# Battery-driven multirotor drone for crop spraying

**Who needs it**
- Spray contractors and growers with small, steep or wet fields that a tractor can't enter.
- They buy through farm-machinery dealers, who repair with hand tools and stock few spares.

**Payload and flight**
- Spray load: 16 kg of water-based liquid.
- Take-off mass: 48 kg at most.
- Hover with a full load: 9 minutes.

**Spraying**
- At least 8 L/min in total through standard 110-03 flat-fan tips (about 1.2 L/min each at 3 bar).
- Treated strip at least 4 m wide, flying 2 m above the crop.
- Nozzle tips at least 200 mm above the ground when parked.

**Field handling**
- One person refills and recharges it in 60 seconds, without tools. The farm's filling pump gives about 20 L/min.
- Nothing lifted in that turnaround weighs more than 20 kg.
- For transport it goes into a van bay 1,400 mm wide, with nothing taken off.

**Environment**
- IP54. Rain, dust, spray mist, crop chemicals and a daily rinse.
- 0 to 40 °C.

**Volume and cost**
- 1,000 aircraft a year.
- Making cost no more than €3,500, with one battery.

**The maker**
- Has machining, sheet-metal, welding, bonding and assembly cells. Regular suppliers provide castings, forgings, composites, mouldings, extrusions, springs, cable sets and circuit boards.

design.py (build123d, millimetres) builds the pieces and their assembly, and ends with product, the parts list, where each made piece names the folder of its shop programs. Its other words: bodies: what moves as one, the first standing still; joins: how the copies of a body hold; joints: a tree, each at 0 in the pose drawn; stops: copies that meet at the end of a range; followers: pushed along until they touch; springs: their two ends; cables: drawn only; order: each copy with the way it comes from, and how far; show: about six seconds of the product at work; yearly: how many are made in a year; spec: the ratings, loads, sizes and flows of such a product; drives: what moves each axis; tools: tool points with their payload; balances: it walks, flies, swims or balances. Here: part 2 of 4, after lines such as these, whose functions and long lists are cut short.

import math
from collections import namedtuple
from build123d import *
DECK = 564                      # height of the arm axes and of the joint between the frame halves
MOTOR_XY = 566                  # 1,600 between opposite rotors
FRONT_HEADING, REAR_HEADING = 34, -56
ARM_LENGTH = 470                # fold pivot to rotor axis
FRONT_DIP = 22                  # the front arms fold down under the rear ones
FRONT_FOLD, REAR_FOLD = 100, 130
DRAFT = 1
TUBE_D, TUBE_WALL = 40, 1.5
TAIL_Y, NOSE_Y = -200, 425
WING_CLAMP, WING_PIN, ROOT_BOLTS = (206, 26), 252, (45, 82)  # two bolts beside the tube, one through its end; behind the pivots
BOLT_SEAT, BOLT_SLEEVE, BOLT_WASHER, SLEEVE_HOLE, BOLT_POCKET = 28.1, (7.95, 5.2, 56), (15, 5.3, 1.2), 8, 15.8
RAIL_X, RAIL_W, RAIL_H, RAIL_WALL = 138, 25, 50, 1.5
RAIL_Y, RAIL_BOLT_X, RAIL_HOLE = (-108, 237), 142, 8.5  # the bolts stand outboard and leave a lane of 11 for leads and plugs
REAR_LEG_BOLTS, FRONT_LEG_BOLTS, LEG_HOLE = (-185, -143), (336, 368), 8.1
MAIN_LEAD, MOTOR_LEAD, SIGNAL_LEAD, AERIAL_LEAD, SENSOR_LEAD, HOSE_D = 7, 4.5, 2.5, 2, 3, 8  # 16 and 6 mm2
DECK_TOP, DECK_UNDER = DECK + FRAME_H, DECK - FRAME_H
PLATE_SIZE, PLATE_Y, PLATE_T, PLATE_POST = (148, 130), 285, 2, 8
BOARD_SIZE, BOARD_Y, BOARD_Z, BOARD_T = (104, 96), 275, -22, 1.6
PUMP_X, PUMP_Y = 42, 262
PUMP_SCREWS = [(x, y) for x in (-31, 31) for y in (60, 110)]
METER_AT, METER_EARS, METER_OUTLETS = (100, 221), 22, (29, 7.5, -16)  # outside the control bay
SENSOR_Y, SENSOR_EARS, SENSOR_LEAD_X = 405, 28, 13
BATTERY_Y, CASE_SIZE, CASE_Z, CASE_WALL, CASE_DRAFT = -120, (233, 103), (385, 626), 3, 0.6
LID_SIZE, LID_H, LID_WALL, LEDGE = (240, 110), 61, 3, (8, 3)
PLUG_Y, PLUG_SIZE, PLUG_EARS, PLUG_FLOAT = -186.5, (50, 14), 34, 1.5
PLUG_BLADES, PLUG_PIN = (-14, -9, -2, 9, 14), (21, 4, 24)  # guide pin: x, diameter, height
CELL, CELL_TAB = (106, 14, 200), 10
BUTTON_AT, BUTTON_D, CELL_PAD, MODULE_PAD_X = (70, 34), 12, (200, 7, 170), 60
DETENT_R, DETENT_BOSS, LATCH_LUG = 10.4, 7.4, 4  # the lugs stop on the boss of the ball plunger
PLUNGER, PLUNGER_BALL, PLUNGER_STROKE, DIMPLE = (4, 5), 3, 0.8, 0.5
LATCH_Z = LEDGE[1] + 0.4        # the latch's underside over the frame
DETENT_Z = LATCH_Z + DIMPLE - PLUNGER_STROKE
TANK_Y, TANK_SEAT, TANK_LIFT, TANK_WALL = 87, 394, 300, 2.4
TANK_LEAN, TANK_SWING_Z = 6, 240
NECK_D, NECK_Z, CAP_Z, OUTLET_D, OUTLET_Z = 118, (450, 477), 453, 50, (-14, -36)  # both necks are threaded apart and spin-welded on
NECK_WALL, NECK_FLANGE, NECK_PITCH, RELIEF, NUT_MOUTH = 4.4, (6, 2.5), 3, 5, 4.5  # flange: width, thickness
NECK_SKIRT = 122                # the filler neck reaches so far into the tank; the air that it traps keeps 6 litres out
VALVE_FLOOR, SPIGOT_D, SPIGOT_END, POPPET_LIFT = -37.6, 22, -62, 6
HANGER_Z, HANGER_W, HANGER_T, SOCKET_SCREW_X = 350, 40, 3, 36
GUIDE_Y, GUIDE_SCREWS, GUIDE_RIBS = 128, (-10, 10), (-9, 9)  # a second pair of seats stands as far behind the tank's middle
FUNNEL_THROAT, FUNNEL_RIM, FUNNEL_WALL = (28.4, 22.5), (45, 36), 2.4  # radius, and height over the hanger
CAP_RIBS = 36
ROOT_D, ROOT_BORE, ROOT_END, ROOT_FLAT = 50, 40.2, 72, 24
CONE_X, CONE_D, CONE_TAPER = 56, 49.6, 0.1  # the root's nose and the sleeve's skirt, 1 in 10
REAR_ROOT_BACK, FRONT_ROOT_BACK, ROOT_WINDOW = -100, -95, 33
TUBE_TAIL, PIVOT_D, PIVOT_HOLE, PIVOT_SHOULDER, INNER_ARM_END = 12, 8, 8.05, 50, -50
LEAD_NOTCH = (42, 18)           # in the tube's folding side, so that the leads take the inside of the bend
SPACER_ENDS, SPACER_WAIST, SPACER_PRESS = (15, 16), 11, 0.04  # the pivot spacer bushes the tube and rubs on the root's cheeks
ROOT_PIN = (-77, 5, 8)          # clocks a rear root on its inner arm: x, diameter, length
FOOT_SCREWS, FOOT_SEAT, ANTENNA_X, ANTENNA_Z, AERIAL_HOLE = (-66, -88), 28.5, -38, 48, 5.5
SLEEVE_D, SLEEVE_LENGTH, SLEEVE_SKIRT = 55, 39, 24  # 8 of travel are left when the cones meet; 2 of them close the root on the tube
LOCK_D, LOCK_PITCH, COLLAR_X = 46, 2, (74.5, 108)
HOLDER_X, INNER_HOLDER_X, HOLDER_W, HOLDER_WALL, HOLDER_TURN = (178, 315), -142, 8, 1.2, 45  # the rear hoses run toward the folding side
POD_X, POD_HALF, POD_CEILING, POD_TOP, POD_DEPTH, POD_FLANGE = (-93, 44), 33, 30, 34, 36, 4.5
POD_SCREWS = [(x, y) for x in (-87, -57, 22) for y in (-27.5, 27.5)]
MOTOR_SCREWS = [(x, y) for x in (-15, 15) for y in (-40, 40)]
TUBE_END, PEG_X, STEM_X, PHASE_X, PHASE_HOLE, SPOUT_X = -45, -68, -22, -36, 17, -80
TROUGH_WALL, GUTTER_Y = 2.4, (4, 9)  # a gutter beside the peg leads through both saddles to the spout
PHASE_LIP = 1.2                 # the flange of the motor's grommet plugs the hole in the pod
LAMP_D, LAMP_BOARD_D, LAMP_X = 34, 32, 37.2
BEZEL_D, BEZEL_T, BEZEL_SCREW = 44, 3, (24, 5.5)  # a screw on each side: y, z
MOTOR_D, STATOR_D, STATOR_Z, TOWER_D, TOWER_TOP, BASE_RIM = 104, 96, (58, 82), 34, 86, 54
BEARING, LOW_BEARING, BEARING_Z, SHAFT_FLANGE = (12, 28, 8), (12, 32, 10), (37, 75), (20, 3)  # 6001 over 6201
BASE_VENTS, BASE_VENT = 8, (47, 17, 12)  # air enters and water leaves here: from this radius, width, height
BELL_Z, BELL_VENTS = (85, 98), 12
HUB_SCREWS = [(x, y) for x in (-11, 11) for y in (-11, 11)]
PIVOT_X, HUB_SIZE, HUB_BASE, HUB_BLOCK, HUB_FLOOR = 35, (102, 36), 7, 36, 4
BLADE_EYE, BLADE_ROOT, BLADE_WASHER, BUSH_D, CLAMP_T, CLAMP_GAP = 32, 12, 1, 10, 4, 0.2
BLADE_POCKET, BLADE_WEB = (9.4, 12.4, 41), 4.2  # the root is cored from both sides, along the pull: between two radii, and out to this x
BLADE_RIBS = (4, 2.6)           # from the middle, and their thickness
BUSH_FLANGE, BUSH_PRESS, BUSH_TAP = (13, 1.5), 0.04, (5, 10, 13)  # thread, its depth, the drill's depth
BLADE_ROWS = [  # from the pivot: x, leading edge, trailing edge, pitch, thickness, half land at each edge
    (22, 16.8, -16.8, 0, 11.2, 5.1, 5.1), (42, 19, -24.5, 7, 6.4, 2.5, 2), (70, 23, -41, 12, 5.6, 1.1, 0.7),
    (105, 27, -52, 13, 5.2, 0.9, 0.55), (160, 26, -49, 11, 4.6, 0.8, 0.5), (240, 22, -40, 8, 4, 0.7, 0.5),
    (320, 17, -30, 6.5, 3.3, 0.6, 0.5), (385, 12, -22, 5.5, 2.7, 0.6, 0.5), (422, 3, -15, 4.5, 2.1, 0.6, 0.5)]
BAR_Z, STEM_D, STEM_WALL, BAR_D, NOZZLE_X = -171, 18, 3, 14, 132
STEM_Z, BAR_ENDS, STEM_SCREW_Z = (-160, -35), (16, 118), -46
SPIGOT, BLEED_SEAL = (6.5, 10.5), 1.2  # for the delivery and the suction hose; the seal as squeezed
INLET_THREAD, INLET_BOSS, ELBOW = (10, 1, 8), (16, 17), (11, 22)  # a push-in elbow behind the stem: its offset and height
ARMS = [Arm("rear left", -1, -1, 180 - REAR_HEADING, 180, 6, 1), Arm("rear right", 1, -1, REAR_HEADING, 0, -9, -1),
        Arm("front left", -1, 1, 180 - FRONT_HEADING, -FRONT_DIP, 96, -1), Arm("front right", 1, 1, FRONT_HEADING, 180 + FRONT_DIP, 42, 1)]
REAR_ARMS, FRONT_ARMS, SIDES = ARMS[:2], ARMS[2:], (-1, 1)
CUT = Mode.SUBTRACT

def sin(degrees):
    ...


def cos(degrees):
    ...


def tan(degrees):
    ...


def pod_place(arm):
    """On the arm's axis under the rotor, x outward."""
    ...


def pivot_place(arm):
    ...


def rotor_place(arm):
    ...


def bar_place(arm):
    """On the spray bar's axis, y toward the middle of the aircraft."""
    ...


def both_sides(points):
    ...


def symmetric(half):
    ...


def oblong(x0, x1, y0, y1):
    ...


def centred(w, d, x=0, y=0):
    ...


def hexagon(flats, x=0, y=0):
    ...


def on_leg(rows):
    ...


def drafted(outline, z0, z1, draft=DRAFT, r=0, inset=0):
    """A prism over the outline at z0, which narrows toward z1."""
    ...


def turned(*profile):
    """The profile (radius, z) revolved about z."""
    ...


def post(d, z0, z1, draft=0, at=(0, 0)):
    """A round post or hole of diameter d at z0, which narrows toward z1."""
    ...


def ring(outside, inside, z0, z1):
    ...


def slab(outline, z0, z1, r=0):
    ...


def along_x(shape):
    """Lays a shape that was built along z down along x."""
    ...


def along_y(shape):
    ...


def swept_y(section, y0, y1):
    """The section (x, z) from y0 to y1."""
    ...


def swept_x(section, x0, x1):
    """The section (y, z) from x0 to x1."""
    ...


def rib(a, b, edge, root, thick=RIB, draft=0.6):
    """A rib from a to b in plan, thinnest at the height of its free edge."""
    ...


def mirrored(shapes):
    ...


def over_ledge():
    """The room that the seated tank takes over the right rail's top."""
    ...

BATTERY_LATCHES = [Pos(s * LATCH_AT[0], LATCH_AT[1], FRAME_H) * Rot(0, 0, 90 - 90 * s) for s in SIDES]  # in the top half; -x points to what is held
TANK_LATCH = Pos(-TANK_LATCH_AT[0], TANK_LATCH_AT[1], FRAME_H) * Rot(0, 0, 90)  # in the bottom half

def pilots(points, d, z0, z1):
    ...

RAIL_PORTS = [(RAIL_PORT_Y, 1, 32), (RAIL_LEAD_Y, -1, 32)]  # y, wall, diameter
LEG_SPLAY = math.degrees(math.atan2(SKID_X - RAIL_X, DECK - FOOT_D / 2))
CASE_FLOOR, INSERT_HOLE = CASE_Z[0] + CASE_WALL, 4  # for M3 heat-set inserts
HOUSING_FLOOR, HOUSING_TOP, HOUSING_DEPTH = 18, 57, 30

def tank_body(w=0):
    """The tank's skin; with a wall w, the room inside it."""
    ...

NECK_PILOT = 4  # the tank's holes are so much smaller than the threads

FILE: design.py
def make_tank():
    with BuildPart() as p:
        add(tank_body())
        add(tank_body(TANK_WALL), mode=CUT)
        add([post(d - NECK_PILOT, z - 5, z + 5) for d, z in ((NECK_D, NECK_Z[0]), (OUTLET_D, OUTLET_Z[0]))], mode=CUT)
    return p.part


def neck(d, length, stock, skirt=0):
    """A threaded neck that is spin-welded into a hole of the tank; with stock, as it leaves the mould."""
    r, (wide, thick) = d / 2, NECK_FLANGE
    bore, pilot, lean = r - NECK_WALL, r - NECK_PILOT / 2 - 0.1, skirt * tan(0.5)
    crest = [(r + stock, thick), (r + 0.3 * stock, length)] if stock else [(r, thick), (r, length - 1.5), (r - 1.5, length)]
    with BuildPart() as p:
        add(turned((bore - lean, -TANK_WALL - skirt), (pilot - lean, -TANK_WALL - skirt), (pilot, 0), (r + wide, 0), (r + wide, thick), *crest, (bore + 0.3, length)))
    return p.part


def make_filler_neck(stock=0):
    return neck(NECK_D, NECK_Z[1] - NECK_Z[0], stock, NECK_SKIRT)


def make_outlet_neck(stock=0):
    return neck(OUTLET_D, OUTLET_Z[0] - OUTLET_Z[1], stock)


def nut_bore(d, floor, rim, blank):
    """A threaded bore from its floor to its plain mouth; a blank has a drafted core instead of the thread."""
    step = rim + math.copysign(NUT_MOUTH, floor - rim)
    core = d / 2 - 0.57 * NECK_PITCH if blank else d / 2
    return [(core - blank * abs(step - floor) * tan(0.6), floor), (core, step), (d / 2 + 0.2, step), (d / 2 + 0.3, rim)]


CAP_H, CAP_WALL, CAP_LIP, CAP_LINER, CAP_SEAL = 28.6, 2.5, 24.4, 2.4, NECK_Z[1] - CAP_Z + 1.6


def make_tank_cap(blank=False):
    r = NECK_D / 2
    with BuildPart() as p:
        add(turned((r + 2.3, 0), (r + 2.6, CAP_LIP - 0.8), (r + 3.8, CAP_LIP), (r + 3.7, CAP_H - 1.5), (r + 2.2, CAP_H), (4, CAP_H),
                   (4, CAP_H - CAP_WALL), (r - 7, CAP_H - CAP_WALL), (r - 6.5, CAP_SEAL), *nut_bore(NECK_D, CAP_SEAL, 0, blank)))
        with PolarLocations(0, CAP_RIBS, 180 / CAP_RIBS):
            add(post(3.6, CAP_LIP, 1.5, DRAFT, (r + 1.95, 0)) - post(NECK_D + 2, 0, CAP_H))
    return p.part


VALVE_RIM, CAGE_D, CAGE_FOOT, SEAT_D = -19, 34, VALVE_FLOOR - 0.8, 16.8


def make_valve_body(blank=False):
    """Screws on the tank's outlet; its spigot enters the socket, and a narrow land round the bore is the poppet's seat."""
    r, s, under = OUTLET_D / 2, SPIGOT_D / 2, VALVE_FLOOR - 3.4
    with BuildPart() as p:
        add(turned((r + 2.8, VALVE_RIM), (r + 2.4, under + 1), (r + 1.4, under), (s + 0.1, under), (s - 0.1, SPIGOT_END + 2),
                   (s - 1.2, SPIGOT_END), (7.3, SPIGOT_END), (7.6, VALVE_FLOOR), *nut_bore(OUTLET_D, VALVE_FLOOR, VALVE_RIM, blank)))
        add(ring(CAGE_D + 0.1, SEAT_D, CAGE_FOOT, VALVE_FLOOR), mode=CUT)
    return p.part


POPPET_HEAD, CAGE_TOP, SPRING = VALVE_FLOOR + 1.7, -9, (0.9, 14, 6, 34)  # spring: wire, outside, coils, free length
SPRING_Z = (POPPET_HEAD + 3, CAGE_TOP - 2)


def make_poppet():
    """A head over four guide fins, with a pip for the spring."""
    with BuildPart() as p:
        add(turned((0, 0), (11, 0), (10.8, 3), (5.7, 3), (5.5, 6), (3.7, 6), (3.5, 3), (0, 3)))
        for fin in (centred(14.2, 2.4), centred(2.4, 14.2)):
            add(drafted(fin, 0, SPIGOT_END + 2 - POPPET_HEAD, 0.5))
    return p.part


def make_valve_spring():
    with BuildPart() as p:
        add(ring(SPRING[1], SPRING[1] - 2 * SPRING[0], 0, SPRING_Z[1] - SPRING_Z[0]))
    return p.part


def cage_room():
    return post(CAGE_D - 4, CAGE_FOOT, SPRING_Z[1], 4)


def make_strainer():
    """A slotted cage over the poppet, which also backs its spring."""
    with BuildPart() as p:
        add(post(CAGE_D, CAGE_FOOT, CAGE_TOP, 4))
        add(cage_room(), mode=CUT)
        add(turned((3.7, SPRING_Z[1]), (5.7, SPRING_Z[1]), (5.5, SPRING_Z[1] - 3), (3.9, SPRING_Z[1] - 3)))
        with PolarLocations(0, 12):
            add(drafted(oblong(11.5, 20, -1.3, 1.3), CAGE_TOP + 1, VALVE_FLOOR + 2.5, 0.7), mode=CUT)
    return p.part


SOCKET_FLOOR, BARB_X, SOCKET_SCREWS = -21, 7.5, both_sides([(SOCKET_SCREW_X, 0)])
SOCKET_PIN = TANK_SEAT + SPIGOT_END + 2 + POPPET_LIFT - (HANGER_Z - HANGER_T)


def make_tank_socket():
    """Hangs under the hanger, which shuts its O-ring in; the pin lifts the poppet."""
    with BuildPart() as p:
        add(drafted(centred(2 * SOCKET_SCREW_X + 12, 34), 0, -3, 2, r=8))
        add(turned((0, 0), (16, 0), (15.8, -6), (14.4, -7), (14.1, SOCKET_FLOOR - 3), (0, SOCKET_FLOOR - 3)))
        add([post(SPIGOT[1] + 0.1, SOCKET_FLOOR - 3, SOCKET_FLOOR - 19, 0.5, (x, 0)) for x in (-BARB_X, BARB_X)])
        add(turned((0, 0), (13.05, 0), (13, -3.3), (11.5, -3.3), (11.3, SOCKET_FLOOR), (0, SOCKET_FLOOR)), mode=CUT)
        add(post(4.6, SOCKET_FLOOR, SOCKET_PIN, DRAFT))
        add([post(6, SOCKET_FLOOR + 1, SOCKET_FLOOR - 20, 0.5, (x, 0)) for x in (-BARB_X, BARB_X)], mode=CUT)
        with Locations(*SOCKET_SCREWS):
            Hole(1.7)
    return p.part


def funnel_cone(wall=0):
    (throat, neck), (mouth, rim) = FUNNEL_THROAT, FUNNEL_RIM
    return turned((0, 0), (throat + wall, 0), (throat + wall + 0.4, neck - 0.45 * wall), (mouth + wall, rim - 0.45 * wall), *[(mouth + wall, rim)] * bool(wall), (0, rim))


def make_funnel():
    """Stands on the hanger and centres the tank's valve from 15 aside, before its spigot reaches the socket; spills leave past the hanger's edges"""
    with BuildPart() as p:
        add(funnel_cone(FUNNEL_WALL))
        add([post(8.4, FUNNEL_RIM[1], 0, DRAFT, q) for q in SOCKET_SCREWS])
        add(mirrored([rib((FUNNEL_THROAT[0], 0), (SOCKET_SCREW_X, 0), 0, FUNNEL_RIM[1])]))
        add(funnel_cone(), mode=CUT)
        add([*[post(4.2, FUNNEL_RIM[1], 10, DRAFT, q) for q in SOCKET_SCREWS], *pilots(SOCKET_SCREWS, 2.9, 0, 10)], mode=CUT)
    return p.part


HANGER_X, HANGER_BEND, HANGER_TIP, HANGER_HOLE, HANGER_BOLT_HOLE = 122, 3.5, 153, 23.5, 5.5


def make_hanger():
    """A stirrup under the tank bay, from the frame's underside at z = 0."""
    t, r, floor = HANGER_T, HANGER_BEND, HANGER_Z - DECK_UNDER
    top = [(HANGER_X, floor), (HANGER_X, 0), (HANGER_TIP, 0), (HANGER_TIP, -t), (HANGER_X + t, -t), (HANGER_X + t, floor - t)]
    with BuildPart() as p:
        with BuildSketch(Plane.XZ) as s:
            Polygon(*symmetric(top), align=None)
            for corners, radius in (((0, 4), r), ((1, 5), r + t)):
                fillet([v for v in s.vertices() if any(math.dist((abs(v.X), v.Y), top[k]) < 0.1 for k in corners)], radius)
        extrude(amount=HANGER_W / 2, both=True)
        add([post(HANGER_BOLT_HOLE, 1, -10, 0, (s * RAIL_BOLT_X, 0)) for s in SIDES], mode=CUT)
        add([post(d, floor + 1, floor - 10, 0, (x, 0)) for x, d in ((0, HANGER_HOLE), (-SOCKET_SCREW_X, 3.4), (SOCKET_SCREW_X, 3.4))], mode=CUT)
    return p.part


def make_tank_guide():
    """Stands on the rail; two sloping ribs carry the tank's ledge and centre it."""
    with BuildPart() as p:
        add(drafted(centred(RAIL_W, 38), 0, 3, 2, r=3))
        add([drafted(oblong(-12, 12, y - 1.9, y + 1.9), 3, 40) for y in GUIDE_RIBS])
        add(drafted(oblong(8, 11.5, *GUIDE_RIBS), 3, 40))
        add(over_ledge(), mode=CUT)
        with Locations(*[(0, 1.5 * y) for y in GUIDE_SCREWS]):
            Hole(1.7)
    return p.part


# Arms and fold hinges

PEG_HOLE_X = ARM_LENGTH + PEG_X
INNER_ARM_MITRE = ARM_LENGTH - (MOTOR_XY - RAIL_X - RAIL_W / 2 - 1) / cos(REAR_HEADING)  # where its axis ends, 1 from the rail
PEG_TURNS = [-arm.roll for arm in ARMS]


def make_inner_arm():
    """The fixed part of a rear arm, mitred to the rail."""
    with BuildPart() as p:
        add(along_x(ring(TUBE_D, TUBE_D - 2 * TUBE_WALL, INNER_ARM_MITRE - TUBE_D, INNER_ARM_END)))
        split(bisect_by=Plane(origin=(INNER_ARM_MITRE, 0, 0), z_dir=(cos(REAR_HEADING), -sin(REAR_HEADING), 0)))
        with Locations((-WING_PIN, 0)):
            Hole(SLEEVE_HOLE / 2)
        add(root_pin_hole(), mode=CUT)
    return p.part


def root_pin_hole():
    """Level, where the arm's bending strains it least."""
    return Pos(ROOT_PIN[0], 0, 0) * along_y(post(ROOT_PIN[1], -ROOT_D, ROOT_D))


def make_arm_tube():
    """Notched on its folding side; it has a hole for the pod's peg on each of the four arms."""
    length, width = LEAD_NOTCH
    with BuildPart() as p:
        add(along_x(ring(TUBE_D, TUBE_D - 2 * TUBE_WALL, -TUBE_TAIL, ARM_LENGTH + TUBE_END)))
        with BuildSketch(Plane.XZ):
            SlotOverall(2 * length, width)
        extrude(amount=-TUBE_D, mode=CUT)
        add([post(d, 0, s * TUBE_D) for s, d in zip(SIDES, SPACER_ENDS)], mode=CUT)
        add([Pos(PEG_HOLE_X, 0, 0) * Rot(a, 0, 0) * post(4.2, -10, -25) for a in PEG_TURNS], mode=CUT)
    return p.part


SLOT_W, FLAT_LENGTH, FLAT_RUN, WINDOW_CORNER, ROOT_STOCK_BORE = ROOT_BORE + 0.3, 18, 6, 6.5, 38
SPACER_H = SLOT_W - 0.05


def pivot_spacer_profile():
    """Radius and z, upward; the leads pass its waist."""
    (low, high), end, waist = [(d + SPACER_PRESS) / 2 for d in SPACER_ENDS], SPACER_H / 2, SPACER_WAIST / 2
    return [(low - 0.3, -end), (low, 0.3 - end), (low, 4.5 - end), (waist, 9 - end), (waist, end - 10), (high, end - 4.5), (high, end)]


def make_pivot_spacer():
    """Pressed through the tube, small end first."""
    with BuildPart() as p:
        add(turned((PIVOT_HOLE / 2, -SPACER_H / 2), *pivot_spacer_profile(), (PIVOT_HOLE / 2, SPACER_H / 2)))
    return p.part


def slot_end(fold):
    """Where the folded tube meets the root's wall: with its side, or with the edges of its notch."""
    def end(z):
        root, tube, slot = (math.sqrt((d / 2) ** 2 - z ** 2) for d in (ROOT_D, TUBE_D, SLOT_W))
        return root / tan(fold) - tube / sin(fold) - (SLOT_W / 2 - slot)

    return end(0) if end(0) * cos(fold) + ROOT_D / 2 * sin(fold) > LEAD_NOTCH[0] else end(LEAD_NOTCH[1] / 2)


def cone(x):
    return CONE_D - (x - CONE_X) * CONE_TAPER


CONE_START = CONE_X - (ROOT_D - CONE_D) / CONE_TAPER


def root(back, fold):
    """A tube that is slotted on the folding side and has a window for the arm's tail; the back wall is the open stop."""
    r, bore = ROOT_D / 2, ROOT_BORE / 2
    with BuildPart() as p:
        add(along_x(turned((bore + 0.5, back), (r - 0.5, back), (r, back + 0.5), (r, CONE_START), (cone(ROOT_END - 0.8) / 2, ROOT_END - 0.8), (cone(ROOT_END) / 2 - 0.8, ROOT_END),
                           (bore + 0.5, ROOT_END), (bore, ROOT_END - 0.5), (bore, back + 0.5))))
        with BuildSketch(Plane.XZ):
            with Locations((slot_end(fold) + 100, 0)):
                SlotOverall(200, SLOT_W)
        extrude(amount=-ROOT_D, mode=CUT)
        with BuildSketch(Plane.XZ):
            RectangleRounded(ROOT_WINDOW, SLOT_W, WINDOW_CORNER)
        extrude(amount=ROOT_D, both=True, mode=CUT)
        with BuildSketch(Plane.XZ):
            with Locations(*[(0, s * (ROOT_FLAT + FLAT_RUN)) for s in SIDES]):
                SlotOverall(FLAT_LENGTH + 2 * FLAT_RUN, 2 * FLAT_RUN)
        extrude(amount=ROOT_D, both=True, mode=CUT)
        Hole(PIVOT_HOLE / 2)
    return p.part


def make_rear_root():
    """Bonded on the inner arm and pinned to it from both sides."""
    with BuildPart() as p:
        add(root(REAR_ROOT_BACK, REAR_FOLD))
        add(root_pin_hole(), mode=CUT)
        with Locations(*[(x, 0) for x in FOOT_SCREWS]):
            Hole(2)
        with Locations((ANTENNA_X, 0)):
            Hole(AERIAL_HOLE / 2)
    return p.part


def make_front_root():
    """One set of bolt holes stands upright on the left, the other on the right."""
    with BuildPart() as p:
        add(root(FRONT_ROOT_BACK, FRONT_FOLD))
        add([Pos(-x, 0, 0) * Rot(s * FRONT_DIP, 0, 0) * post(SLEEVE_HOLE, -ROOT_D, ROOT_D) for x in ROOT_BOLTS for s in SIDES], mode=CUT)
    return p.part


SLEEVE_NOSE = (51, 6)


def make_lock_sleeve():
    """Runs on the collar's M46 x 2; its cone wedges the slotted root shut on the tube. Knurled outside."""
    r, thread = SLEEVE_D / 2, LOCK_D / 2
    with BuildPart() as p:
        add(turned((CONE_D / 2, 0), (r - 0.5, 0), (r, 0.5), (r, SLEEVE_LENGTH - SLEEVE_NOSE[1]), (SLEEVE_NOSE[0] / 2, SLEEVE_LENGTH), (thread, SLEEVE_LENGTH),
                   (thread, SLEEVE_SKIRT), (cone(CONE_X + SLEEVE_SKIRT) / 2, SLEEVE_SKIRT)))
    return p.part


COLLAR_BORE, COLLAR_LENGTH = TUBE_D + 0.25, COLLAR_X[1] - COLLAR_X[0]


def make_lock_collar():
    """Bonded on the arm tube, threaded all along."""
    r, bore = LOCK_D / 2, COLLAR_BORE / 2
    with BuildPart() as p:
        add(turned((bore, 0), (r - 1.3, 0), (r, 1.3), (r, COLLAR_LENGTH - 1.3), (r - 1.3, COLLAR_LENGTH), (bore, COLLAR_LENGTH)))
    return p.part


FOOT_RIM = 20.6


def antenna_tower(wall=0):
    with BuildPart() as p:
        for z, length, width in ((FOOT_RIM, 40, 31), (ANTENNA_Z - wall, 27, 27)):
            with BuildSketch(Plane.XY.offset(z)):
                with Locations((ANTENNA_X, 0)):
                    RectangleRounded(length - 2 * wall, width - 2 * wall, 6 - wall)
        loft(ruled=True)
    return p.part


def make_antenna_foot():
    """A saddle with two screws; one stands on the root and one hangs below it."""
    with BuildPart() as p:
        add(antenna_tower())
        add(drafted(oblong(FOOT_SCREWS[1] - 8, ANTENNA_X - 10, -7.5, 7.5), FOOT_RIM, FOOT_SEAT, 2, r=4))
        add([antenna_tower(2.5), along_x(post(ROOT_D, REAR_ROOT_BACK, 0))], mode=CUT)
        with Locations(*[(x, 0) for x in FOOT_SCREWS]):
            Hole(2.25)
        with Locations((ANTENNA_X, 0)):
            Hole(3.2)
    return p.part


# Motor pods

POD_OUTLINE, POD_DRAFT = oblong(*POD_X, -POD_HALF, POD_HALF), 1.5
POD_WAIST = POD_CEILING * tan(POD_DRAFT)
SADDLES, LAMP_RIB_X, TROUGH_HALF, POD_CHIN = (PEG_X, TUBE_END - 4), LAMP_X - 1.3, 23.5, -21.5


def pod_seats():
    """The tube, the lens and the lamp's plug lie between the halves."""
    return [along_x(post(TUBE_D, POD_X[0] - 15, TUBE_END)), along_x(post(LAMP_D + 0.3, LAMP_X + 1, POD_X[1] + 15)), along_x(post(24, LAMP_X - 6, LAMP_X + 1))]


def make_pod_top(drilled=True):
    """Motor seat, roof of the controller and upper half of the tube clamp."""
    with BuildPart() as room:
        add(drafted(POD_OUTLINE, -1, POD_CEILING, POD_DRAFT, r=3, inset=2.9))
        add([rib((x, -POD_HALF), (x, POD_HALF), -1, POD_CEILING, 2, 1) for x in SADDLES], mode=CUT)
        add(rib((LAMP_RIB_X, -POD_HALF), (LAMP_RIB_X, POD_HALF), -1, POD_CEILING, 1.6, 1), mode=CUT)
        add([post(9.6, POD_TOP, -1, DRAFT, q) for q in POD_SCREWS], mode=CUT)
        add([rib((LAMP_RIB_X, s * (BEZEL_SCREW[0] + 2.5)), (POD_X[1], s * (BEZEL_SCREW[0] + 2.5)), -1, POD_CEILING, 11, 1) for s in SIDES], mode=CUT)
    with BuildPart() as p:
        add(drafted(POD_OUTLINE, POD_CEILING, 0, POD_DRAFT, r=5))
        add([drafted(POD_OUTLINE, POD_CEILING, POD_TOP, 3, r=5), post(MOTOR_D - 2, POD_CEILING, POD_TOP, 3)])
        add([drafted(oblong(POD_X[0] + 3, -56, y - 1.4, y + 1.4), POD_TOP, POD_TOP + 14, 2) for y in (-19, -11.4, -3.8, 3.8, 11.4, 19)])
        add(post(LOW_BEARING[1] - 0.4, POD_TOP, BEARING_Z[0] - 0.3, 2))
        add([room.part, *pod_seats()], mode=CUT)
        add([post(d, POD_CEILING - 1, BEARING_Z[0], 2, q) for d, q in ((26, (0, 0)), (PHASE_HOLE + 2 * PHASE_LIP, (PHASE_X, 0)), *[(4.9, q) for q in MOTOR_SCREWS])], mode=CUT)
        add([post(5.4, POD_TOP, 12, 1.5, q) for q in POD_SCREWS], mode=CUT)
        if drilled:
            add([post(4, 0, 13, 0, q) for q in POD_SCREWS], mode=CUT)
            add([Pos(0, s * BEZEL_SCREW[0], BEZEL_SCREW[1]) * along_x(post(3, LAMP_RIB_X - 2, POD_X[1])) for s in SIDES], mode=CUT)
    return p.part


def trough(wall=0):
    with BuildPart() as p:
        add(drafted(oblong(POD_X[0] + POD_WAIST, POD_X[1] - POD_WAIST, -TROUGH_HALF, TROUGH_HALF), 0, wall - POD_DEPTH, DRAFT, inset=wall))
        fillet(p.edges().group_by(Axis.Z)[0].filter_by(Axis.X), 10 - wall)
        split(bisect_by=Plane(origin=(POD_X[1], 0, POD_CHIN), z_dir=(-sin(30), 0, cos(30))).offset(wall))
    return p.part


STEM_BOSS, STEM_MOUTH, STEM_SCREW = 24.6, -54, 4
CLAMP_RELIEF = 0.2  # four screws draw this gap shut, and so squeeze the tube


def make_pod_bottom(drilled=True):
    """Lower half of the clamp, with the spray stem's socket and a drain spout."""
    with BuildPart() as room:
        add(trough(TROUGH_WALL))
        add([rib((x, -POD_HALF), (x, POD_HALF), 1, -POD_DEPTH) for x in SADDLES], mode=CUT)
        add(drafted(oblong(SPOUT_X, TUBE_END, *GUTTER_Y), 0, TROUGH_WALL - POD_DEPTH))
        add(rib((LAMP_RIB_X, -POD_HALF), (LAMP_RIB_X, POD_HALF), 1, -POD_DEPTH, 1.6), mode=CUT)
        add(post(STEM_BOSS - 4, -POD_DEPTH, STEM_Z[1] + 2.6, 3, (STEM_X, 0)), mode=CUT)
    with BuildPart() as p:
        add([drafted(POD_OUTLINE, 0, -POD_FLANGE, 2, r=4.2, inset=POD_WAIST), trough()])
        add([post(STEM_BOSS, 2 - POD_DEPTH, STEM_MOUTH, DRAFT, (STEM_X, 0)), post(12, 2 - POD_DEPTH, -68, 2.5, (SPOUT_X, 0))])
        add([room.part, *pod_seats()], mode=CUT)
        add(post(4.4, 2 - POD_DEPTH, -TUBE_D / 2 + 2.2, 0.8, (PEG_X, 0)))
        add(slab(oblong(POD_X[0] - 1, TUBE_END + 2, -40, 40), 1, -CLAMP_RELIEF), mode=CUT)
        add(post(STEM_D + 0.5, STEM_MOUTH, STEM_Z[1], 0.5, (STEM_X, 0)), mode=CUT)
        add(post(7.4, -30, -70, 2.5, (SPOUT_X, 0)), mode=CUT)
        with Locations(*POD_SCREWS):
            Hole(2.25)
        if drilled:
            add(Pos(STEM_X, 0, STEM_SCREW_Z) * along_y(post(STEM_SCREW + 0.2, -STEM_BOSS, STEM_BOSS)), mode=CUT)
    return p.part


LENS_FLANGE, LENS_H = (37.4, 3), 19


def make_lamp_lens():
    """The lamp board is bonded into its back, and its flange into a slot of the pod."""
    r, flange, board = LAMP_D / 2, LENS_FLANGE[0] / 2, LAMP_BOARD_D / 2 + 0.15
    with BuildPart() as p:
        with BuildSketch(Plane.XZ):
            with BuildLine():
                Polyline((r - 2.4, 11), (r - 2.2, BOARD_T), (board, BOARD_T), (board, 0), (flange, 0), (flange, LENS_FLANGE[1]), (r, LENS_FLANGE[1]), (r - 0.3, 12))
                TangentArc((1, LENS_H), (r - 0.3, 12), tangent=(1, 0))
                Polyline((1, LENS_H), (0, LENS_H), (0, LENS_H - 2.2), (1, LENS_H - 2.2))
                TangentArc((1, LENS_H - 2.2), (r - 2.4, 11), tangent=(1, 0))
            make_face()
        revolve(axis=Axis.Z)
    return p.part


def bezel_lean():
    return swept_x([(0, 0), (BEZEL_D, 0), (BEZEL_D, BEZEL_D * tan(POD_DRAFT))], -BEZEL_D, BEZEL_D)


def make_lamp_bezel():
    """Guards the lens; z points outward and y up. Its back follows the draft of the pod's top."""
    y, z = BEZEL_SCREW
    with BuildPart() as p:
        with BuildSketch():
            Circle(BEZEL_D / 2)
            with Locations((0, z)):
                SlotCenterToCenter(2 * y, 9)
        extrude(amount=BEZEL_T, taper=1)
        add(bezel_lean(), mode=CUT)
        Hole(LAMP_D / 2 + 0.3)
        with Locations((-y, z), (y, z)):
            Hole(1.7)
    return p.part


def make_lamp_board():
    with BuildPart() as p:
        with BuildSketch():
            Circle(LAMP_BOARD_D / 2)
        extrude(amount=BOARD_T)
    return p.part


# Motors and rotors

BASE_FLOOR, TOWER_HOLE = POD_TOP + 4, 24
BEARING_SEATS, BORE_RELIEF = (LOW_BEARING[1] - 0.02, BEARING[1] - 0.02), BEARING[1] + 0.4  # N7; the upper bearing passes freely to its seat
SHOULDERS = (BEARING_Z[0] + LOW_BEARING[2], BEARING_Z[1] + BEARING[2])


def tower_bore():
    """Diameter and z, from the foot upward."""
    (low, high), lead = BEARING_SEATS, BEARING_Z[1] - 1
    return [(low + 1, POD_TOP), (low, POD_TOP + 0.8), (low, SHOULDERS[0]), (BORE_RELIEF, SHOULDERS[0]), (BORE_RELIEF, lead), (high, lead + 0.8), (high, SHOULDERS[1])]


def base_vents():
    start, width, height = BASE_VENT
    vent = drafted(oblong(start, MOTOR_D / 2 + 4, -width / 2, width / 2), POD_TOP - 1, POD_TOP + height, 5, r=2)
    return [Rot(0, 0, 360 * k / BASE_VENTS) * vent for k in range(BASE_VENTS)]


def make_motor_base(stock=0):
    """A cup round the bearing tower; with stock, as it leaves the die."""
    r, tower, (low, high), lean = MOTOR_D / 2, TOWER_D / 2 + stock, [d / 2 - stock for d in BEARING_SEATS], 1.4 * stock
    cored = [(low, POD_TOP - stock), (low - lean, SHOULDERS[0] - stock), (high, SHOULDERS[0] - stock), (high - 2 * lean, SHOULDERS[1] - stock)]
    bore = cored if stock else [(d / 2, z) for d, z in tower_bore()]
    with BuildPart() as p:
        add(turned((r - 0.6, POD_TOP - stock), (r, BASE_RIM), (r - 2.2, BASE_RIM), (r - 3.1, BASE_FLOOR), (20.2, BASE_FLOOR), (19.4, STATOR_Z[0]),
                   (tower + lean, STATOR_Z[0]), (tower, TOWER_TOP), (TOWER_HOLE / 2 - 0.1, TOWER_TOP), (TOWER_HOLE / 2, SHOULDERS[1] - stock), *reversed(bore)))
        add([post(9, BASE_FLOOR, POD_TOP + 11, 2, q) for q in MOTOR_SCREWS])
        with PolarLocations(-PHASE_X, 2):
            add(post(PHASE_HOLE + 0.2, BASE_FLOOR + 1, POD_TOP - 2, 2), mode=CUT)
        add(base_vents(), mode=CUT)
        if not stock:
            add([post(4, POD_TOP, POD_TOP + 12, 0, q) for q in MOTOR_SCREWS], mode=CUT)
    return p.part


BELL_SPIGOT, BELL_BOSS, BELL_UNDER = (99.9, 82), 16.6, BELL_Z[1] - 4


def bell_vent():
    return swept_x([(-7.6, BELL_SPIGOT[1] - 2), (7.6, BELL_SPIGOT[1] - 2), (7, 90.5), (-7, 90.5)], 42, 70)


def make_bell(stock=0):
    """The rotor's cap: its spigot enters the magnet ring, whose edge closes the vents from below."""
    r, spigot, bore, foot = MOTOR_D / 2, BELL_SPIGOT[0] / 2 + stock, BEARING[0] / 2 - 2 * stock, BEARING_Z[1] + BEARING[2] - stock
    with BuildPart() as p:
        add(turned((bore, BELL_Z[1]), (r - 3, BELL_Z[1]), (r - 0.3, BELL_Z[1] - 2.7), (r, BELL_Z[0] - stock), (spigot, BELL_Z[0] - stock), (spigot, BELL_SPIGOT[1]),
                   (48.4, BELL_SPIGOT[1]), (48, BELL_UNDER - 1), (47, BELL_UNDER), (9.8, BELL_UNDER), (9.5, TOWER_TOP + 1), (BELL_BOSS / 2 + 0.15, TOWER_TOP + 1),
                   (BELL_BOSS / 2, foot), *([(bore + 0.8 * stock, foot)] if stock else [(bore + 0.35, foot), (bore, foot + 0.8)])))
        add([post(8.4, BELL_UNDER, TOWER_TOP + 2, 2, q) for q in HUB_SCREWS])
        with PolarLocations(0, BELL_VENTS, 180 / BELL_VENTS):
            add(bell_vent(), mode=CUT)
        if not stock:
            with Locations(*HUB_SCREWS):
                Hole(2)
    return p.part


SHAFT_END, SHAFT_PRESS, SHAFT_TAP = BEARING_Z[0] + 0.5, 0.04, (6, 13, 17)  # thread, its depth, the drill's depth


def make_shaft():
    """Pressed into the bell; its flange takes the thrust and centres the hub."""
    r, seat, top = BEARING[0] / 2, BEARING_Z[1] + BEARING[2] + 0.1, BELL_Z[1] + SHAFT_FLANGE[1]
    tight, flange, floor = r + SHAFT_PRESS / 2, SHAFT_FLANGE[0] / 2 - 0.03, SHAFT_END + SHAFT_TAP[2]
    with BuildPart() as p:
        add(turned((3, SHAFT_END), (r - 0.5, SHAFT_END), (r, SHAFT_END + 0.5), (r, seat), (tight, seat + 0.5), (tight, BELL_Z[1]), (flange, BELL_Z[1]), (flange, top - 0.5),
                   (flange - 0.5, top), (0, top), (0, floor + 1.5), (2.5, floor), (2.5, SHAFT_END + SHAFT_TAP[1]), (3, SHAFT_END + SHAFT_TAP[1])))
    return p.part


SPACER = (16, 12.1, BEARING_Z[1] - SHOULDERS[0])


def make_bearing_spacer():
    with BuildPart() as p:
        add(ring(*SPACER[:2], 0, SPACER[2]))
    return p.part


HUB_H, HUB_POCKET, HUB_CORNER = HUB_BASE + BLADE_ROOT + 2 * BLADE_WASHER - CLAMP_GAP, (31, 4.5), 14
BUSH_SEAT, HUB_GAP = BUSH_FLANGE[0] + 1, 20  # the block is open across its middle


def make_hub():
    """Carries the blade pivots; its block stops each blade square to the hub."""
    with BuildPart() as p:
        with BuildSketch():
            RectangleRounded(*HUB_SIZE, HUB_CORNER)
        extrude(amount=HUB_BASE)
        with BuildSketch():
            RectangleRounded(HUB_BLOCK, HUB_SIZE[1], 2)
        extrude(amount=HUB_H)
        add([slab(centred(HUB_POCKET[0], HUB_POCKET[0]), HUB_FLOOR, HUB_H, HUB_POCKET[1]), slab(centred(HUB_GAP, HUB_SIZE[1]), HUB_BASE, HUB_H)], mode=CUT)
        Hole(SHAFT_FLANGE[0] / 2)
        with Locations(*HUB_SCREWS):
            Hole(2.25)
        with Locations((-PIVOT_X, 0), (PIVOT_X, 0)):
            Hole(BUSH_D / 2)
            add(post(BUSH_SEAT, 0, BUSH_FLANGE[1] + 0.1), mode=CUT)
    return p.part


CLAMP_WINDOW = (36, 22, 6)


def make_clamp_plate():
    """Ties the two pivots together, so that each blade hangs in double shear."""
    with BuildPart() as p:
        with BuildSketch():
            RectangleRounded(*HUB_SIZE, HUB_CORNER)
            RectangleRounded(*CLAMP_WINDOW, mode=CUT)
            with Locations((-PIVOT_X, 0), (PIVOT_X, 0)):
                Circle(BUSH_D / 2, mode=CUT)
        extrude(amount=CLAMP_T)
    return p.part


BUSH_TOP = HUB_H + CLAMP_T - 0.2


def bush_profile():
    """Diameter and z over the hub's underside, from the top down."""
    running, tight, shoulder = BUSH_D - 0.05, BUSH_D + BUSH_PRESS, BUSH_FLANGE[1] + 0.1
    return [(running - 0.6, BUSH_TOP), (running, BUSH_TOP - 0.3), (running, HUB_BASE), (tight, HUB_BASE - 0.5), (tight, shoulder), (BUSH_FLANGE[0], shoulder), (BUSH_FLANGE[0], 0.1)]


def make_blade_bush():
    """Pressed through the hub from below, it reaches through the clamp plate and takes the blade's pull; its screw only sets the friction."""
    size, thread, drilled = BUSH_TAP
    with BuildPart() as p:
        add(turned(*[(d / 2, z) for d, z in bush_profile()], (0, 0.1), (0, BUSH_TOP - drilled - 1.3), (2.1, BUSH_TOP - drilled), (2.1, BUSH_TOP - thread),
                   (size / 2, BUSH_TOP - thread), (size / 2, BUSH_TOP)))
    return p.part


def camber_line(row, hand):
    """Thirteen points from the leading to the trailing edge, each with the blade's half thickness there."""
    x, lead, trail, pitch, thick, nose, tail = row
    points = []
    for k in range(13):
        s = k / 12
        y, land = lead + (trail - lead) * s, nose + (tail - nose) * s
        z = y * tan(pitch) + (lead - trail) * min(pitch, 8) / 50 * s * (1 - s)
        points.append((Vector(x, hand * y, z), land + (thick / 2 - land) * 6.75 * s * (1 - s) ** 2))
    return points


def aerofoil(row, hand):
    upper, lower = ([p + Vector(0, 0, way * half) for p, half in camber_line(row, hand)] for way in (1, -1))
    skins = [Edge.make_spline(side, parameters=list(range(13))) for side in (upper, lower[::-1])]
    return Wire([skins[0], Edge.make_line(upper[-1], lower[-1]), skins[1], Edge.make_line(lower[0], upper[0])])

def blade(hand):
    """About its pivot, x outward; hand 1 turns anticlockwise seen from above."""
    (boss, rim, reach), flare = BLADE_POCKET, 3.5

    def flared(r, end):
        """Tangents of the circle about the pivot, which open out to x = end."""
        x, y, half = -r * sin(flare), r * cos(flare), r / cos(flare) + end * tan(flare)
        return [(x, -y), (end, -half), (end, half), (x, y)]

    with BuildPart() as p:
        with BuildSketch():
            Circle(BLADE_EYE / 2)
            Polygon(*flared(BLADE_EYE / 2, BLADE_ROWS[0][0] + 0.5), align=None)
        extrude(amount=BLADE_ROOT / 2, both=True, taper=1)
        add(Solid.make_loft([aerofoil(row, hand) for row in BLADE_ROWS]))
        with BuildSketch() as pockets:
            Circle(rim)
            Polygon(*flared(rim, reach), align=None)
            Circle(boss, mode=CUT)
            with Locations(*[(reach, s * BLADE_RIBS[0]) for s in SIDES]):
                Rectangle(2 * reach, BLADE_RIBS[1], mode=CUT)
            fillet([v for v in pockets.vertices() if v.X > 1], 0.6)
        for way in SIDES:
            extrude(Pos(0, 0, way * BLADE_WEB / 2) * pockets.sketch, BLADE_ROOT, (0, 0, way), mode=CUT)
        Hole(BUSH_D / 2 + 0.08)
    return p.part


def make_ccw_blade():
    return blade(1)


def make_cw_blade():
    return blade(-1)


# Spray bars

def make_stem():
    with BuildPart() as p:
        add(ring(STEM_D, STEM_D - 2 * STEM_WALL, *STEM_Z))
        add(Pos(0, 0, STEM_SCREW_Z) * along_y(post(STEM_SCREW, -STEM_D, STEM_D)), mode=CUT)
    return p.part


TEE_ARM, TEE_TOP, TEE_FOOT, BLEED_THREAD = 36, 34, -22, (14, 1.5, 12)


def tee_bores():
    """Blind stem socket, valve chamber, and the two bar sockets."""
    seat, bar = STEM_Z[0] - BAR_Z, BAR_D / 2
    socket = turned((0, seat - 0.8), (4, seat - 0.8), (STEM_D / 2 - STEM_WALL, seat), (STEM_D / 2 + 0.08, seat), (STEM_D / 2 + 0.3, TEE_TOP + 1), (0, TEE_TOP + 1))
    chamber = turned((0, TEE_FOOT - 1), (6.2, TEE_FOOT - 1), (5.9, 7.5), (0, 7.5))
    side = along_x(turned((0, 0), (5, 0), (5.2, BAR_ENDS[0]), (bar + 0.05, BAR_ENDS[0]), (bar + 0.25, TEE_ARM + 1), (0, TEE_ARM + 1)))
    return socket, chamber, side, side.mirror(Plane.YZ)


def make_tee(tapped=True):
    with BuildPart() as p:
        add(turned((0, TEE_FOOT), (10.2, TEE_FOOT), (10.2, 5), (12, 8), (12, TEE_TOP), (0, TEE_TOP)))
        add([along_x(post(19, -TEE_ARM, TEE_ARM)), along_y(post(INLET_BOSS[0] + 0.6, 0, INLET_BOSS[1], DRAFT))])
        add([*tee_bores(), along_y(post(INLET_THREAD[0] - 0.9, INLET_BOSS[1], 0, 0.6))], mode=CUT)
        if tapped:
            add(along_y(post(INLET_THREAD[0], INLET_BOSS[1], INLET_BOSS[1] - INLET_THREAD[2])), mode=CUT)
            add(post(BLEED_THREAD[0], TEE_FOOT, TEE_FOOT + BLEED_THREAD[2]), mode=CUT)
    return p.part


def make_bar_tube():
    with BuildPart() as p:
        add(along_x(ring(BAR_D, BAR_D - 4, *BAR_ENDS)))
    return p.part


# Bought parts

def cap_screw(d, length):
    head = {4: 7, 5: 8.5, 6: 10}[d]
    with BuildPart() as p:
        add(turned((0, -length), (0.4 * d, -length), (d / 2, 0.1 * d - length), (d / 2, 0), (head / 2, 0), (head / 2, 0.9 * d), (head / 2 - 0.1 * d, d), (0, d)))
        add(slab(hexagon(d - 1), 0.45 * d, d), mode=CUT)
    return p.part


def tapping_screw(d, length):
    with BuildPart() as p:
        add(turned((0, -length), (0.1 * d, -length), (d / 2, 0.8 * d - length), (d / 2, 0), (0.95 * d, 0), (0.95 * d, 0.48 * d), (0.62 * d, 0.83 * d), (0, 0.83 * d)))
        add([slab(centred(*size), 0.4 * d, d) for size in ((0.9 * d, 0.2 * d), (0.2 * d, 0.9 * d))], mode=CUT)
    return p.part


def button_screw(d, length):
    r, high, key = {3: (2.85, 1.65, 2), 4: (3.8, 2.2, 2.5), 6: (5.25, 3.3, 4)}[d]
    with BuildPart() as p:
        add(turned((0, -length), (0.4 * d, -length), (d / 2, 0.1 * d - length), (d / 2, 0), (r, 0), (r, 0.15 * high), (0.9 * r, 0.4 * high), (0.45 * r, high), (0, high)))
        add(slab(hexagon(key), 0.4 * high, d), mode=CUT)
    return p.part


def make_pivot_bolt():
    """ISO 7379: a ground shoulder, and M6 beyond it."""
    r, end = PIVOT_D / 2 - 0.01, -PIVOT_SHOULDER - 11
    with BuildPart() as p:
        add(turned((0, end), (2.4, end), (3, end + 0.6), (3, -PIVOT_SHOULDER), (r, -PIVOT_SHOULDER), (r, 0), (6.5, 0), (6.5, 5), (6, 5.5), (0, 5.5)))
        add(slab(hexagon(4), 2.2, 5.5), mode=CUT)
    return p.part


def make_root_pin():
    r, length = ROOT_PIN[1] / 2, ROOT_PIN[2]
    with BuildPart() as p:
        add(turned((0, 0), (r - 0.5, 0), (r, 0.5), (r, length - 0.5), (r - 0.5, length), (0, length)))
    return p.part


def make_plunger():
    """The case of a ball plunger, from its mouth."""
    with BuildPart() as p:
        add(post(PLUNGER[0], 0, -PLUNGER[1]))
        add(post(PLUNGER_BALL + 0.1, 0, -PLUNGER_BALL - 0.1), mode=CUT)
    return p.part


def make_plunger_ball():
    with BuildPart() as p:
        Sphere(PLUNGER_BALL / 2)
    return p.part


def nut(d, flats, high, collar=0):
    with BuildPart() as p:
        add(slab(hexagon(flats), 0, high))
        if collar:
            add(post(0.93 * flats, high, high + collar, 15))
        Hole(d / 2)
    return p.part


def plain_ring(outside, inside, high):
    with BuildPart() as p:
        add(ring(outside, inside, 0, high))
    return p.part


def make_insert():
    with BuildPart() as p:
        add(ring(INSERT_HOLE, 3, -3, 0))
    return p.part


def o_ring(bore, cord):
    with BuildPart() as p:
        Torus((bore + cord) / 2, cord / 2)
    return p.part


def module(w, d, h, r=3):
    """A potted or cased unit that stands on z = 0."""
    with BuildPart() as p:
        add(slab(centred(w, d), 0, h, r))
        chamfer(p.edges().group_by(Axis.Z)[-1], 1)
    return p.part


def make_stator():
    """36 wound teeth, with slots between them for the air."""
    low, high = STATOR_Z
    with BuildPart() as p:
        add(turned((TOWER_D / 2 + 0.03, low), (20, low), (20, low + 7), (30, low + 7), (30, low), (STATOR_D / 2, low), (STATOR_D / 2, high), (30, high), (30, high - 7),
                   (20, high - 7), (20, high), (TOWER_D / 2 + 0.03, high)))
        with PolarLocations(39.5, 36):
            add(slab(centred(12, 4.2), low - 3.5, high + 3.5))
        with PolarLocations(42, 36, 5):
            add(slab(centred(15, 1.6), low - 1, high + 1), mode=CUT)
    return p.part


def make_magnet_ring():
    """A steel ring with 42 magnets."""
    with BuildPart() as p:
        add(ring(MOTOR_D, MOTOR_D - 4, BASE_RIM + 1.5, BELL_Z[0]))
        with PolarLocations(49.3, 42):
            add(slab(centred(1.8, 5.8), STATOR_Z[0], STATOR_Z[1] - 0.5))
    return p.part


def make_nozzle_body():
    """An elbow with a diaphragm anti-drip valve, on the bar's axis."""
    with BuildPart() as p:
        add(along_x(turned((0, -34), (8.2, -34), (9, -32), (9, -14), (7.5, -8), (7.5, 0), (0, 0))))
        add(turned((0, 5), (6, 5), (8, 3), (8, -22), (0, -22)))
        add([along_x(post(BAR_D + 0.1, -35, BAR_ENDS[1] - NOZZLE_X)), along_x(post(6, -20, 0)), post(6, 3, -23)], mode=CUT)
    return p.part


def make_nozzle_cap():
    """A winged bayonet cap with a flat-fan tip."""
    with BuildPart() as p:
        add(turned((3, -22), (11, -22), (13, -25), (13, -37), (10, -41), (5, -41), (4, -44), (0.7, -44), (0.7, -41), (3, -38)))
        add([swept_y([(s * 12, -24), (s * 20, -30), (s * 20, -37), (s * 12, -39)], -2.5, 2.5) for s in SIDES])
    return p.part


def make_elbow():
    """Push-in, for the delivery hose; from the face of the tee's boss, its stud along -y."""
    (offset, high), stud = ELBOW, INLET_THREAD[2] - 1.5
    with BuildPart() as p:
        add([along_y(post(INLET_THREAD[0], -stud, 0)), along_y(slab(hexagon(14), 0, 3.5)), along_y(post(12, 0, offset))])
        add(Pos(0, offset, 0) * turned((0, -7), (5.5, -7), (7, -5), (7, high - 3), (5, high - 3), (5, high - 1.5), (7, high - 1.5), (7, high), (0, high)))
        add([along_y(post(5, -stud, offset)), post(6, -4, high, 0, (0, offset)), post(HOSE_D, high - 16, high, 0, (0, offset))], mode=CUT)
    return p.part


HOLDER_R = TUBE_D / 2 + HOLDER_WALL + HOSE_D / 2


def make_hose_holder():
    """A strap round the arm, along x, with an eye for the hose under it."""
    with BuildPart() as p:
        with BuildSketch(Plane.YZ):
            for z, d in ((0, TUBE_D), (-HOLDER_R, HOSE_D)):
                with Locations((0, z)):
                    Circle(d / 2 + HOLDER_WALL - 0.1)
                    Circle(d / 2, mode=CUT)
            with Locations((0, -TUBE_D / 2 - HOLDER_WALL / 2)):
                Rectangle(5, HOLDER_WALL - 0.2)
        extrude(amount=HOLDER_W / 2, both=True)
    return p.part


def make_screen():
    r, top = CAGE_D / 2 + 1.8, CAGE_TOP + 2
    cage = [CAGE_D / 2 - (z - CAGE_FOOT) * tan(4) for z in (VALVE_FLOOR, VALVE_FLOOR + 2.5)]
    with BuildPart() as p:
        add(turned((cage[0], VALVE_FLOOR), (r, VALVE_FLOOR), (r, VALVE_FLOOR + 2.5), (r - 1.5, top), (0, top), (0, top - 0.4), (r - 1.9, top - 0.4), (r - 0.4, VALVE_FLOOR + 2.5),
                   (cage[1], VALVE_FLOOR + 2.5)))
        with PolarLocations(0, 6):
            add(slab(oblong(15, 20, -7, 7), VALVE_FLOOR + 2.8, top - 1.5), mode=CUT)
    return p.part


def make_bleed_valve():
    with BuildPart() as p:
        add(turned((0, 11), (7, 11), (7, 0), (12.5, 0), (12.5, -8), (10, -10), (10, -19), (8, -21), (0, -21)))
    return p.part


def antenna(*profile):
    with BuildPart() as p:
        add(turned((0, -8), (3, -8), (3, 0), *profile))
    return p.part


def make_cell():
    with BuildPart() as p:
        add(slab(centred(*CELL[:2]), 0, CELL[2], 2))
        add([slab(centred(28, 1, x), CELL[2], CELL[2] + CELL_TAB) for x in (-24, 24)])
    return p.part


def make_battery_socket():
    """On the pack, from the lid's rim: the live contacts lie deep in their slots. Its collars hold it in the housing's floor."""
    (w, d), (pin_x, pin, high) = PLUG_SIZE, PLUG_PIN
    with BuildPart() as p:
        add([slab(centred(w + 4, d + 7), 3.5, HOUSING_FLOOR - 0.1, 2), slab(centred(w, d), HOUSING_FLOOR - 0.1, 26, 1), slab(centred(w + 6, d), HOUSING_FLOOR + 3, 26, 1)])
        for x in PLUG_BLADES:
            add([slab(centred(2.2, 9.4, x), 3, 16), drafted(centred(3.8, 11, x), 3.5, 4.5, 40)], mode=CUT)
        for x in (-pin_x, pin_x):
            add(Pos(x, 0, 0) * turned((0, 3.5), (pin / 2 + 2, 3.5), (pin / 2 + 0.05, 5.5), (pin / 2 + 0.05, high + 0.8), (0, high + 0.8)), mode=CUT)
    return p.part


def make_battery_plug():
    """On the deck, and dead when the pack is out. It floats on rubber bushes, and its tapered pins centre it from 3 aside before the blades enter."""
    (w, d), (pin_x, pin, high) = PLUG_SIZE, PLUG_PIN
    with BuildPart() as p:
        add([slab(centred(2 * PLUG_EARS + 13, d + 6), 0, 3, 3), slab(centred(w, d), -17, 0, 2)])
        for x in PLUG_BLADES:
            add([slab(centred(2, 9, x), 3, 14), drafted(centred(2, 9, x), 14, 15, 30)])
        for x in (-pin_x, pin_x):
            add(Pos(x, 0, 0) * turned((0, 3), (pin / 2, 3), (pin / 2, high - 5), (0.6, high), (0, high)))
        with Locations((-PLUG_EARS, 0), (PLUG_EARS, 0)):
            Hole(4.5)
    return p.part


def make_plug_bush():
    with BuildPart() as p:
        add(turned((1.6, 0), (4.5, 0), (4.5, 3), (6, 3), (6, 4), (1.6, 4)))
    return p.part


ESC_X, ESC_SIZE, ARM_PLUG = 5, (52, 40, 16), (-22, -2, 24, 10, 8)  # plug: from x, to x, width, height, z


def arm_plug(grow=0):
    """Its chamfered corners key it."""
    x0, x1, wide, high, z = ARM_PLUG
    w, h = wide / 2 + grow, high / 2 + grow
    return swept_x([(-w, z - h), (w - 3, z - h), (w, z - h + 3), (w, z + h - 3), (w - 3, z + h), (-w, z + h)], x0, x1)


def make_motor_controller():
    """Under the pod's roof, with the socket for the arm's plug under it."""
    with BuildPart() as p:
        add(Pos(ESC_X, 0, POD_CEILING) * Rot(180, 0, 0) * module(*ESC_SIZE))
        add(slab(oblong(ARM_PLUG[1] - 8, ARM_PLUG[1] + 8, -14, 14), ARM_PLUG[4] - 7, POD_CEILING - ESC_SIZE[2], 1))
        add(arm_plug(), mode=CUT)
    return p.part


def make_arm_plug():
    with BuildPart() as p:
        add(arm_plug())
    return p.part


def barbed(d, root, tip):
    """A hose spigot with three barbs."""
    step = (tip - root) / 4
    teeth = [q for k in (1, 2, 3) for q in ((d / 2 - 0.4, root + k * step), (d / 2, root + k * step))]
    return turned((0, root), (d / 2, root), *teeth, (d / 2 - 0.4, tip), (0, tip))


PUMP_AXIS, PUMP_PORTS = -26, ((-12, SPIGOT[1]), (12, SPIGOT[0]))


def make_pump():
    """123 x 76 x 52, hanging from its feet, head aft, ports down."""
    with BuildPart() as p:
        add([slab(oblong(-38, 38, 52, 118), 0, -3, 5), slab(oblong(-25, 25, 0, 50), -1, -52, 6), slab(oblong(-12, 12, 52, 118), -3, -8)])
        add(Pos(0, 0, PUMP_AXIS) * along_y(post(44, 50, 123)))
        add([Pos(x, 18, 0) * barbed(d, -52, -66) for x, d in PUMP_PORTS])
        add([Pos(0, 0, PUMP_AXIS) * along_y(turned((0, 30), (15, 30), (15, 46), (3.05, 46), (3.05, 62), (14.3, 62), (14.3, 108), (3.05, 108), (3.05, 124), (0, 124)))], mode=CUT)
        add([post(d - 3, -45, -67, 0, (x, 18)) for x, d in PUMP_PORTS], mode=CUT)
        with Locations(*PUMP_SCREWS):
            Hole(2.3)
    return p.part


def make_pump_rotor():
    """Shaft, magnet and the eccentric that works the diaphragm."""
    with BuildPart() as p:
        add(along_y(turned((0, 32), (3, 32), (3, 62.1), (14, 62.1), (14, 107.9), (3, 107.9), (3, 122), (0, 122))))
        add(Pos(1.5, 0, 0) * along_y(post(22, 34, 42)))
    return p.part


def make_flow_meter():
    """A barbed inlet below, and two push-in outlets that point outboard."""
    reach, apart, z = METER_OUTLETS
    with BuildPart() as p:
        add([slab(centred(14, 2 * METER_EARS + 10), 0, -3, 4), slab(centred(34, 30), 0, -26, 5), barbed(SPIGOT[0], -26, -38)])
        add([Pos(0, s * apart, z) * along_x(post(13, 0, reach)) for s in SIDES])
        add([post(4, z + 3, -39), Pos(0, 0, z) * along_y(post(4, -apart, apart))], mode=CUT)
        add([Pos(0, s * apart, z) * along_x(post(d, x, reach)) for s in SIDES for d, x in ((5, -2.5), (HOSE_D, reach - 14))], mode=CUT)
        with Locations((0, -METER_EARS), (0, METER_EARS)):
            Hole(1.7)
    return p.part


def sensor(high, lens=False):
    with BuildPart() as p:
        add([slab(centred(2 * SENSOR_EARS + 10, 12), 0, 3, 4), module(44, 32, high, 5)])
        if lens:
            add([Pos(x, 0, high / 2) * along_y(post(d, 15, 20)) for x, d in ((-13, 9), (0, 13), (13, 9))])
        with Locations((-SENSOR_EARS, 0), (SENSOR_EARS, 0)):
            Hole(1.7)
    return p.part


def grommet(hole, bore, wall, flange=1.5, lip=2):
    """Pushed in from below, barb first."""
    r, tip = hole / 2, wall + flange + 0.5
    with BuildPart() as p:
        add(turned((bore / 2, -flange), (r + lip, -flange), (r + lip, 0), (r, 0), (r, wall), (r + 0.6, wall), (r - 0.4, tip), (bore / 2, tip)))
    return p.part


def hose_clip(spigot):
    with BuildPart() as p:
        add([ring(spigot + 2.6, spigot, 0, 6), slab(oblong(-2, 2, spigot / 2 + 1, spigot / 2 + 2.3), 0, 6)])
    return p.part


def make_power_button():
    """From the face of the lid."""
    with BuildPart() as p:
        add(turned((0, -14), (BUTTON_D / 2, -14), (BUTTON_D / 2, 0), (8.5, 0), (8.5, 0.8), (7.5, 1.8), (4.5, 1.8), (4, 1.4), (0, 1.4)))
    return p.part


# Places

UPRIGHT, FLIPPED = Pos(0, 0, DECK), Pos(0, 0, DECK) * Rot(0, 180, 0)
OVER = Rot(180, 0, 0)
TAIL = Pos(0, TAIL_Y, DECK) * Rot(90, 0, 0)
LID = Pos(0, BATTERY_Y, DECK_TOP)
HOUSING = LID * Pos(0, -LID_SIZE[1] / 2, 0) * Rot(90, 0, 0)
LATCH_MOUNTS = [*[UPRIGHT * place for place in BATTERY_LATCHES], FLIPPED * TANK_LATCH]
LATCHES = [place * Pos(0, 0, LATCH_Z) for place in LATCH_MOUNTS]
PLUNGERS = [place * Pos(0, DETENT_R, DETENT_Z) for place in LATCH_MOUNTS]
TANK_SWING = Pos(0, TANK_Y, TANK_SWING_Z)
TANK = TANK_SWING * Rot(0, TANK_LEAN, 0) * Pos(0, 0, TANK_SEAT + TANK_LIFT - TANK_SWING_Z)
SOCKET = Pos(0, TANK_Y, HANGER_Z - HANGER_T)
PLATE = Pos(0, PLATE_Y, DECK_TOP + PLATE_POST)
PODS, ROTORS, BARS = ([place(a) for a in ARMS] for place in (pod_place, rotor_place, bar_place))
LAMPS = [p * Pos(LAMP_X, 0, 0) * Rot(0, 90, 0) for p in PODS]
BEZELS = [p * Pos(POD_X[1] - POD_WAIST, 0, 0) * Plane.YZ.location for p in PODS]
BLADES = [p * Rot(0, 0, a) * Pos(PIVOT_X, 0, 0) for p in ROTORS for a in (0, 180)]
BAR_HALVES = [p * Rot(0, 0, a) for p in BARS for a in (0, 180)]
ANTENNA_FEET = [pivot_place(a) * turn for a in REAR_ARMS for turn in (Rot(0, 0, 0), OVER)]
LEGS = [Pos(s * RAIL_X, 0, DECK) * Rot(0, -s * LEG_SPLAY, 0) for s in SIDES]
GUIDES = [Pos(s * RAIL_X, GUIDE_Y, DECK + RAIL_H / 2) * Rot(0, 0, 90 - 90 * s) for s in SIDES]
METERS = [Pos(s * METER_AT[0], METER_AT[1], DECK_UNDER) * Rot(0, 0, 90 - 90 * s) for s in SIDES]
RAIL_GROMMETS = [Pos(s * (RAIL_X + wall * RAIL_W / 2), y, DECK) * Rot(0, -90 * s * wall, 0) for s in SIDES for y, wall, _ in RAIL_PORTS]
PUMPS = [Pos(s * PUMP_X, PUMP_Y, DECK_UNDER) for s in SIDES]
CELLS = [Pos(s * (CELL[0] + 1) / 2, BATTERY_Y + (k - 2.5) * CELL[1], CASE_FLOOR) for s in SIDES for k in range(6)]
BMS_Z = CASE_FLOOR + CELL[2] + CELL_TAB
LEG_POINTS = both_sides(on_leg((*REAR_LEG_BOLTS, *FRONT_LEG_BOLTS)))
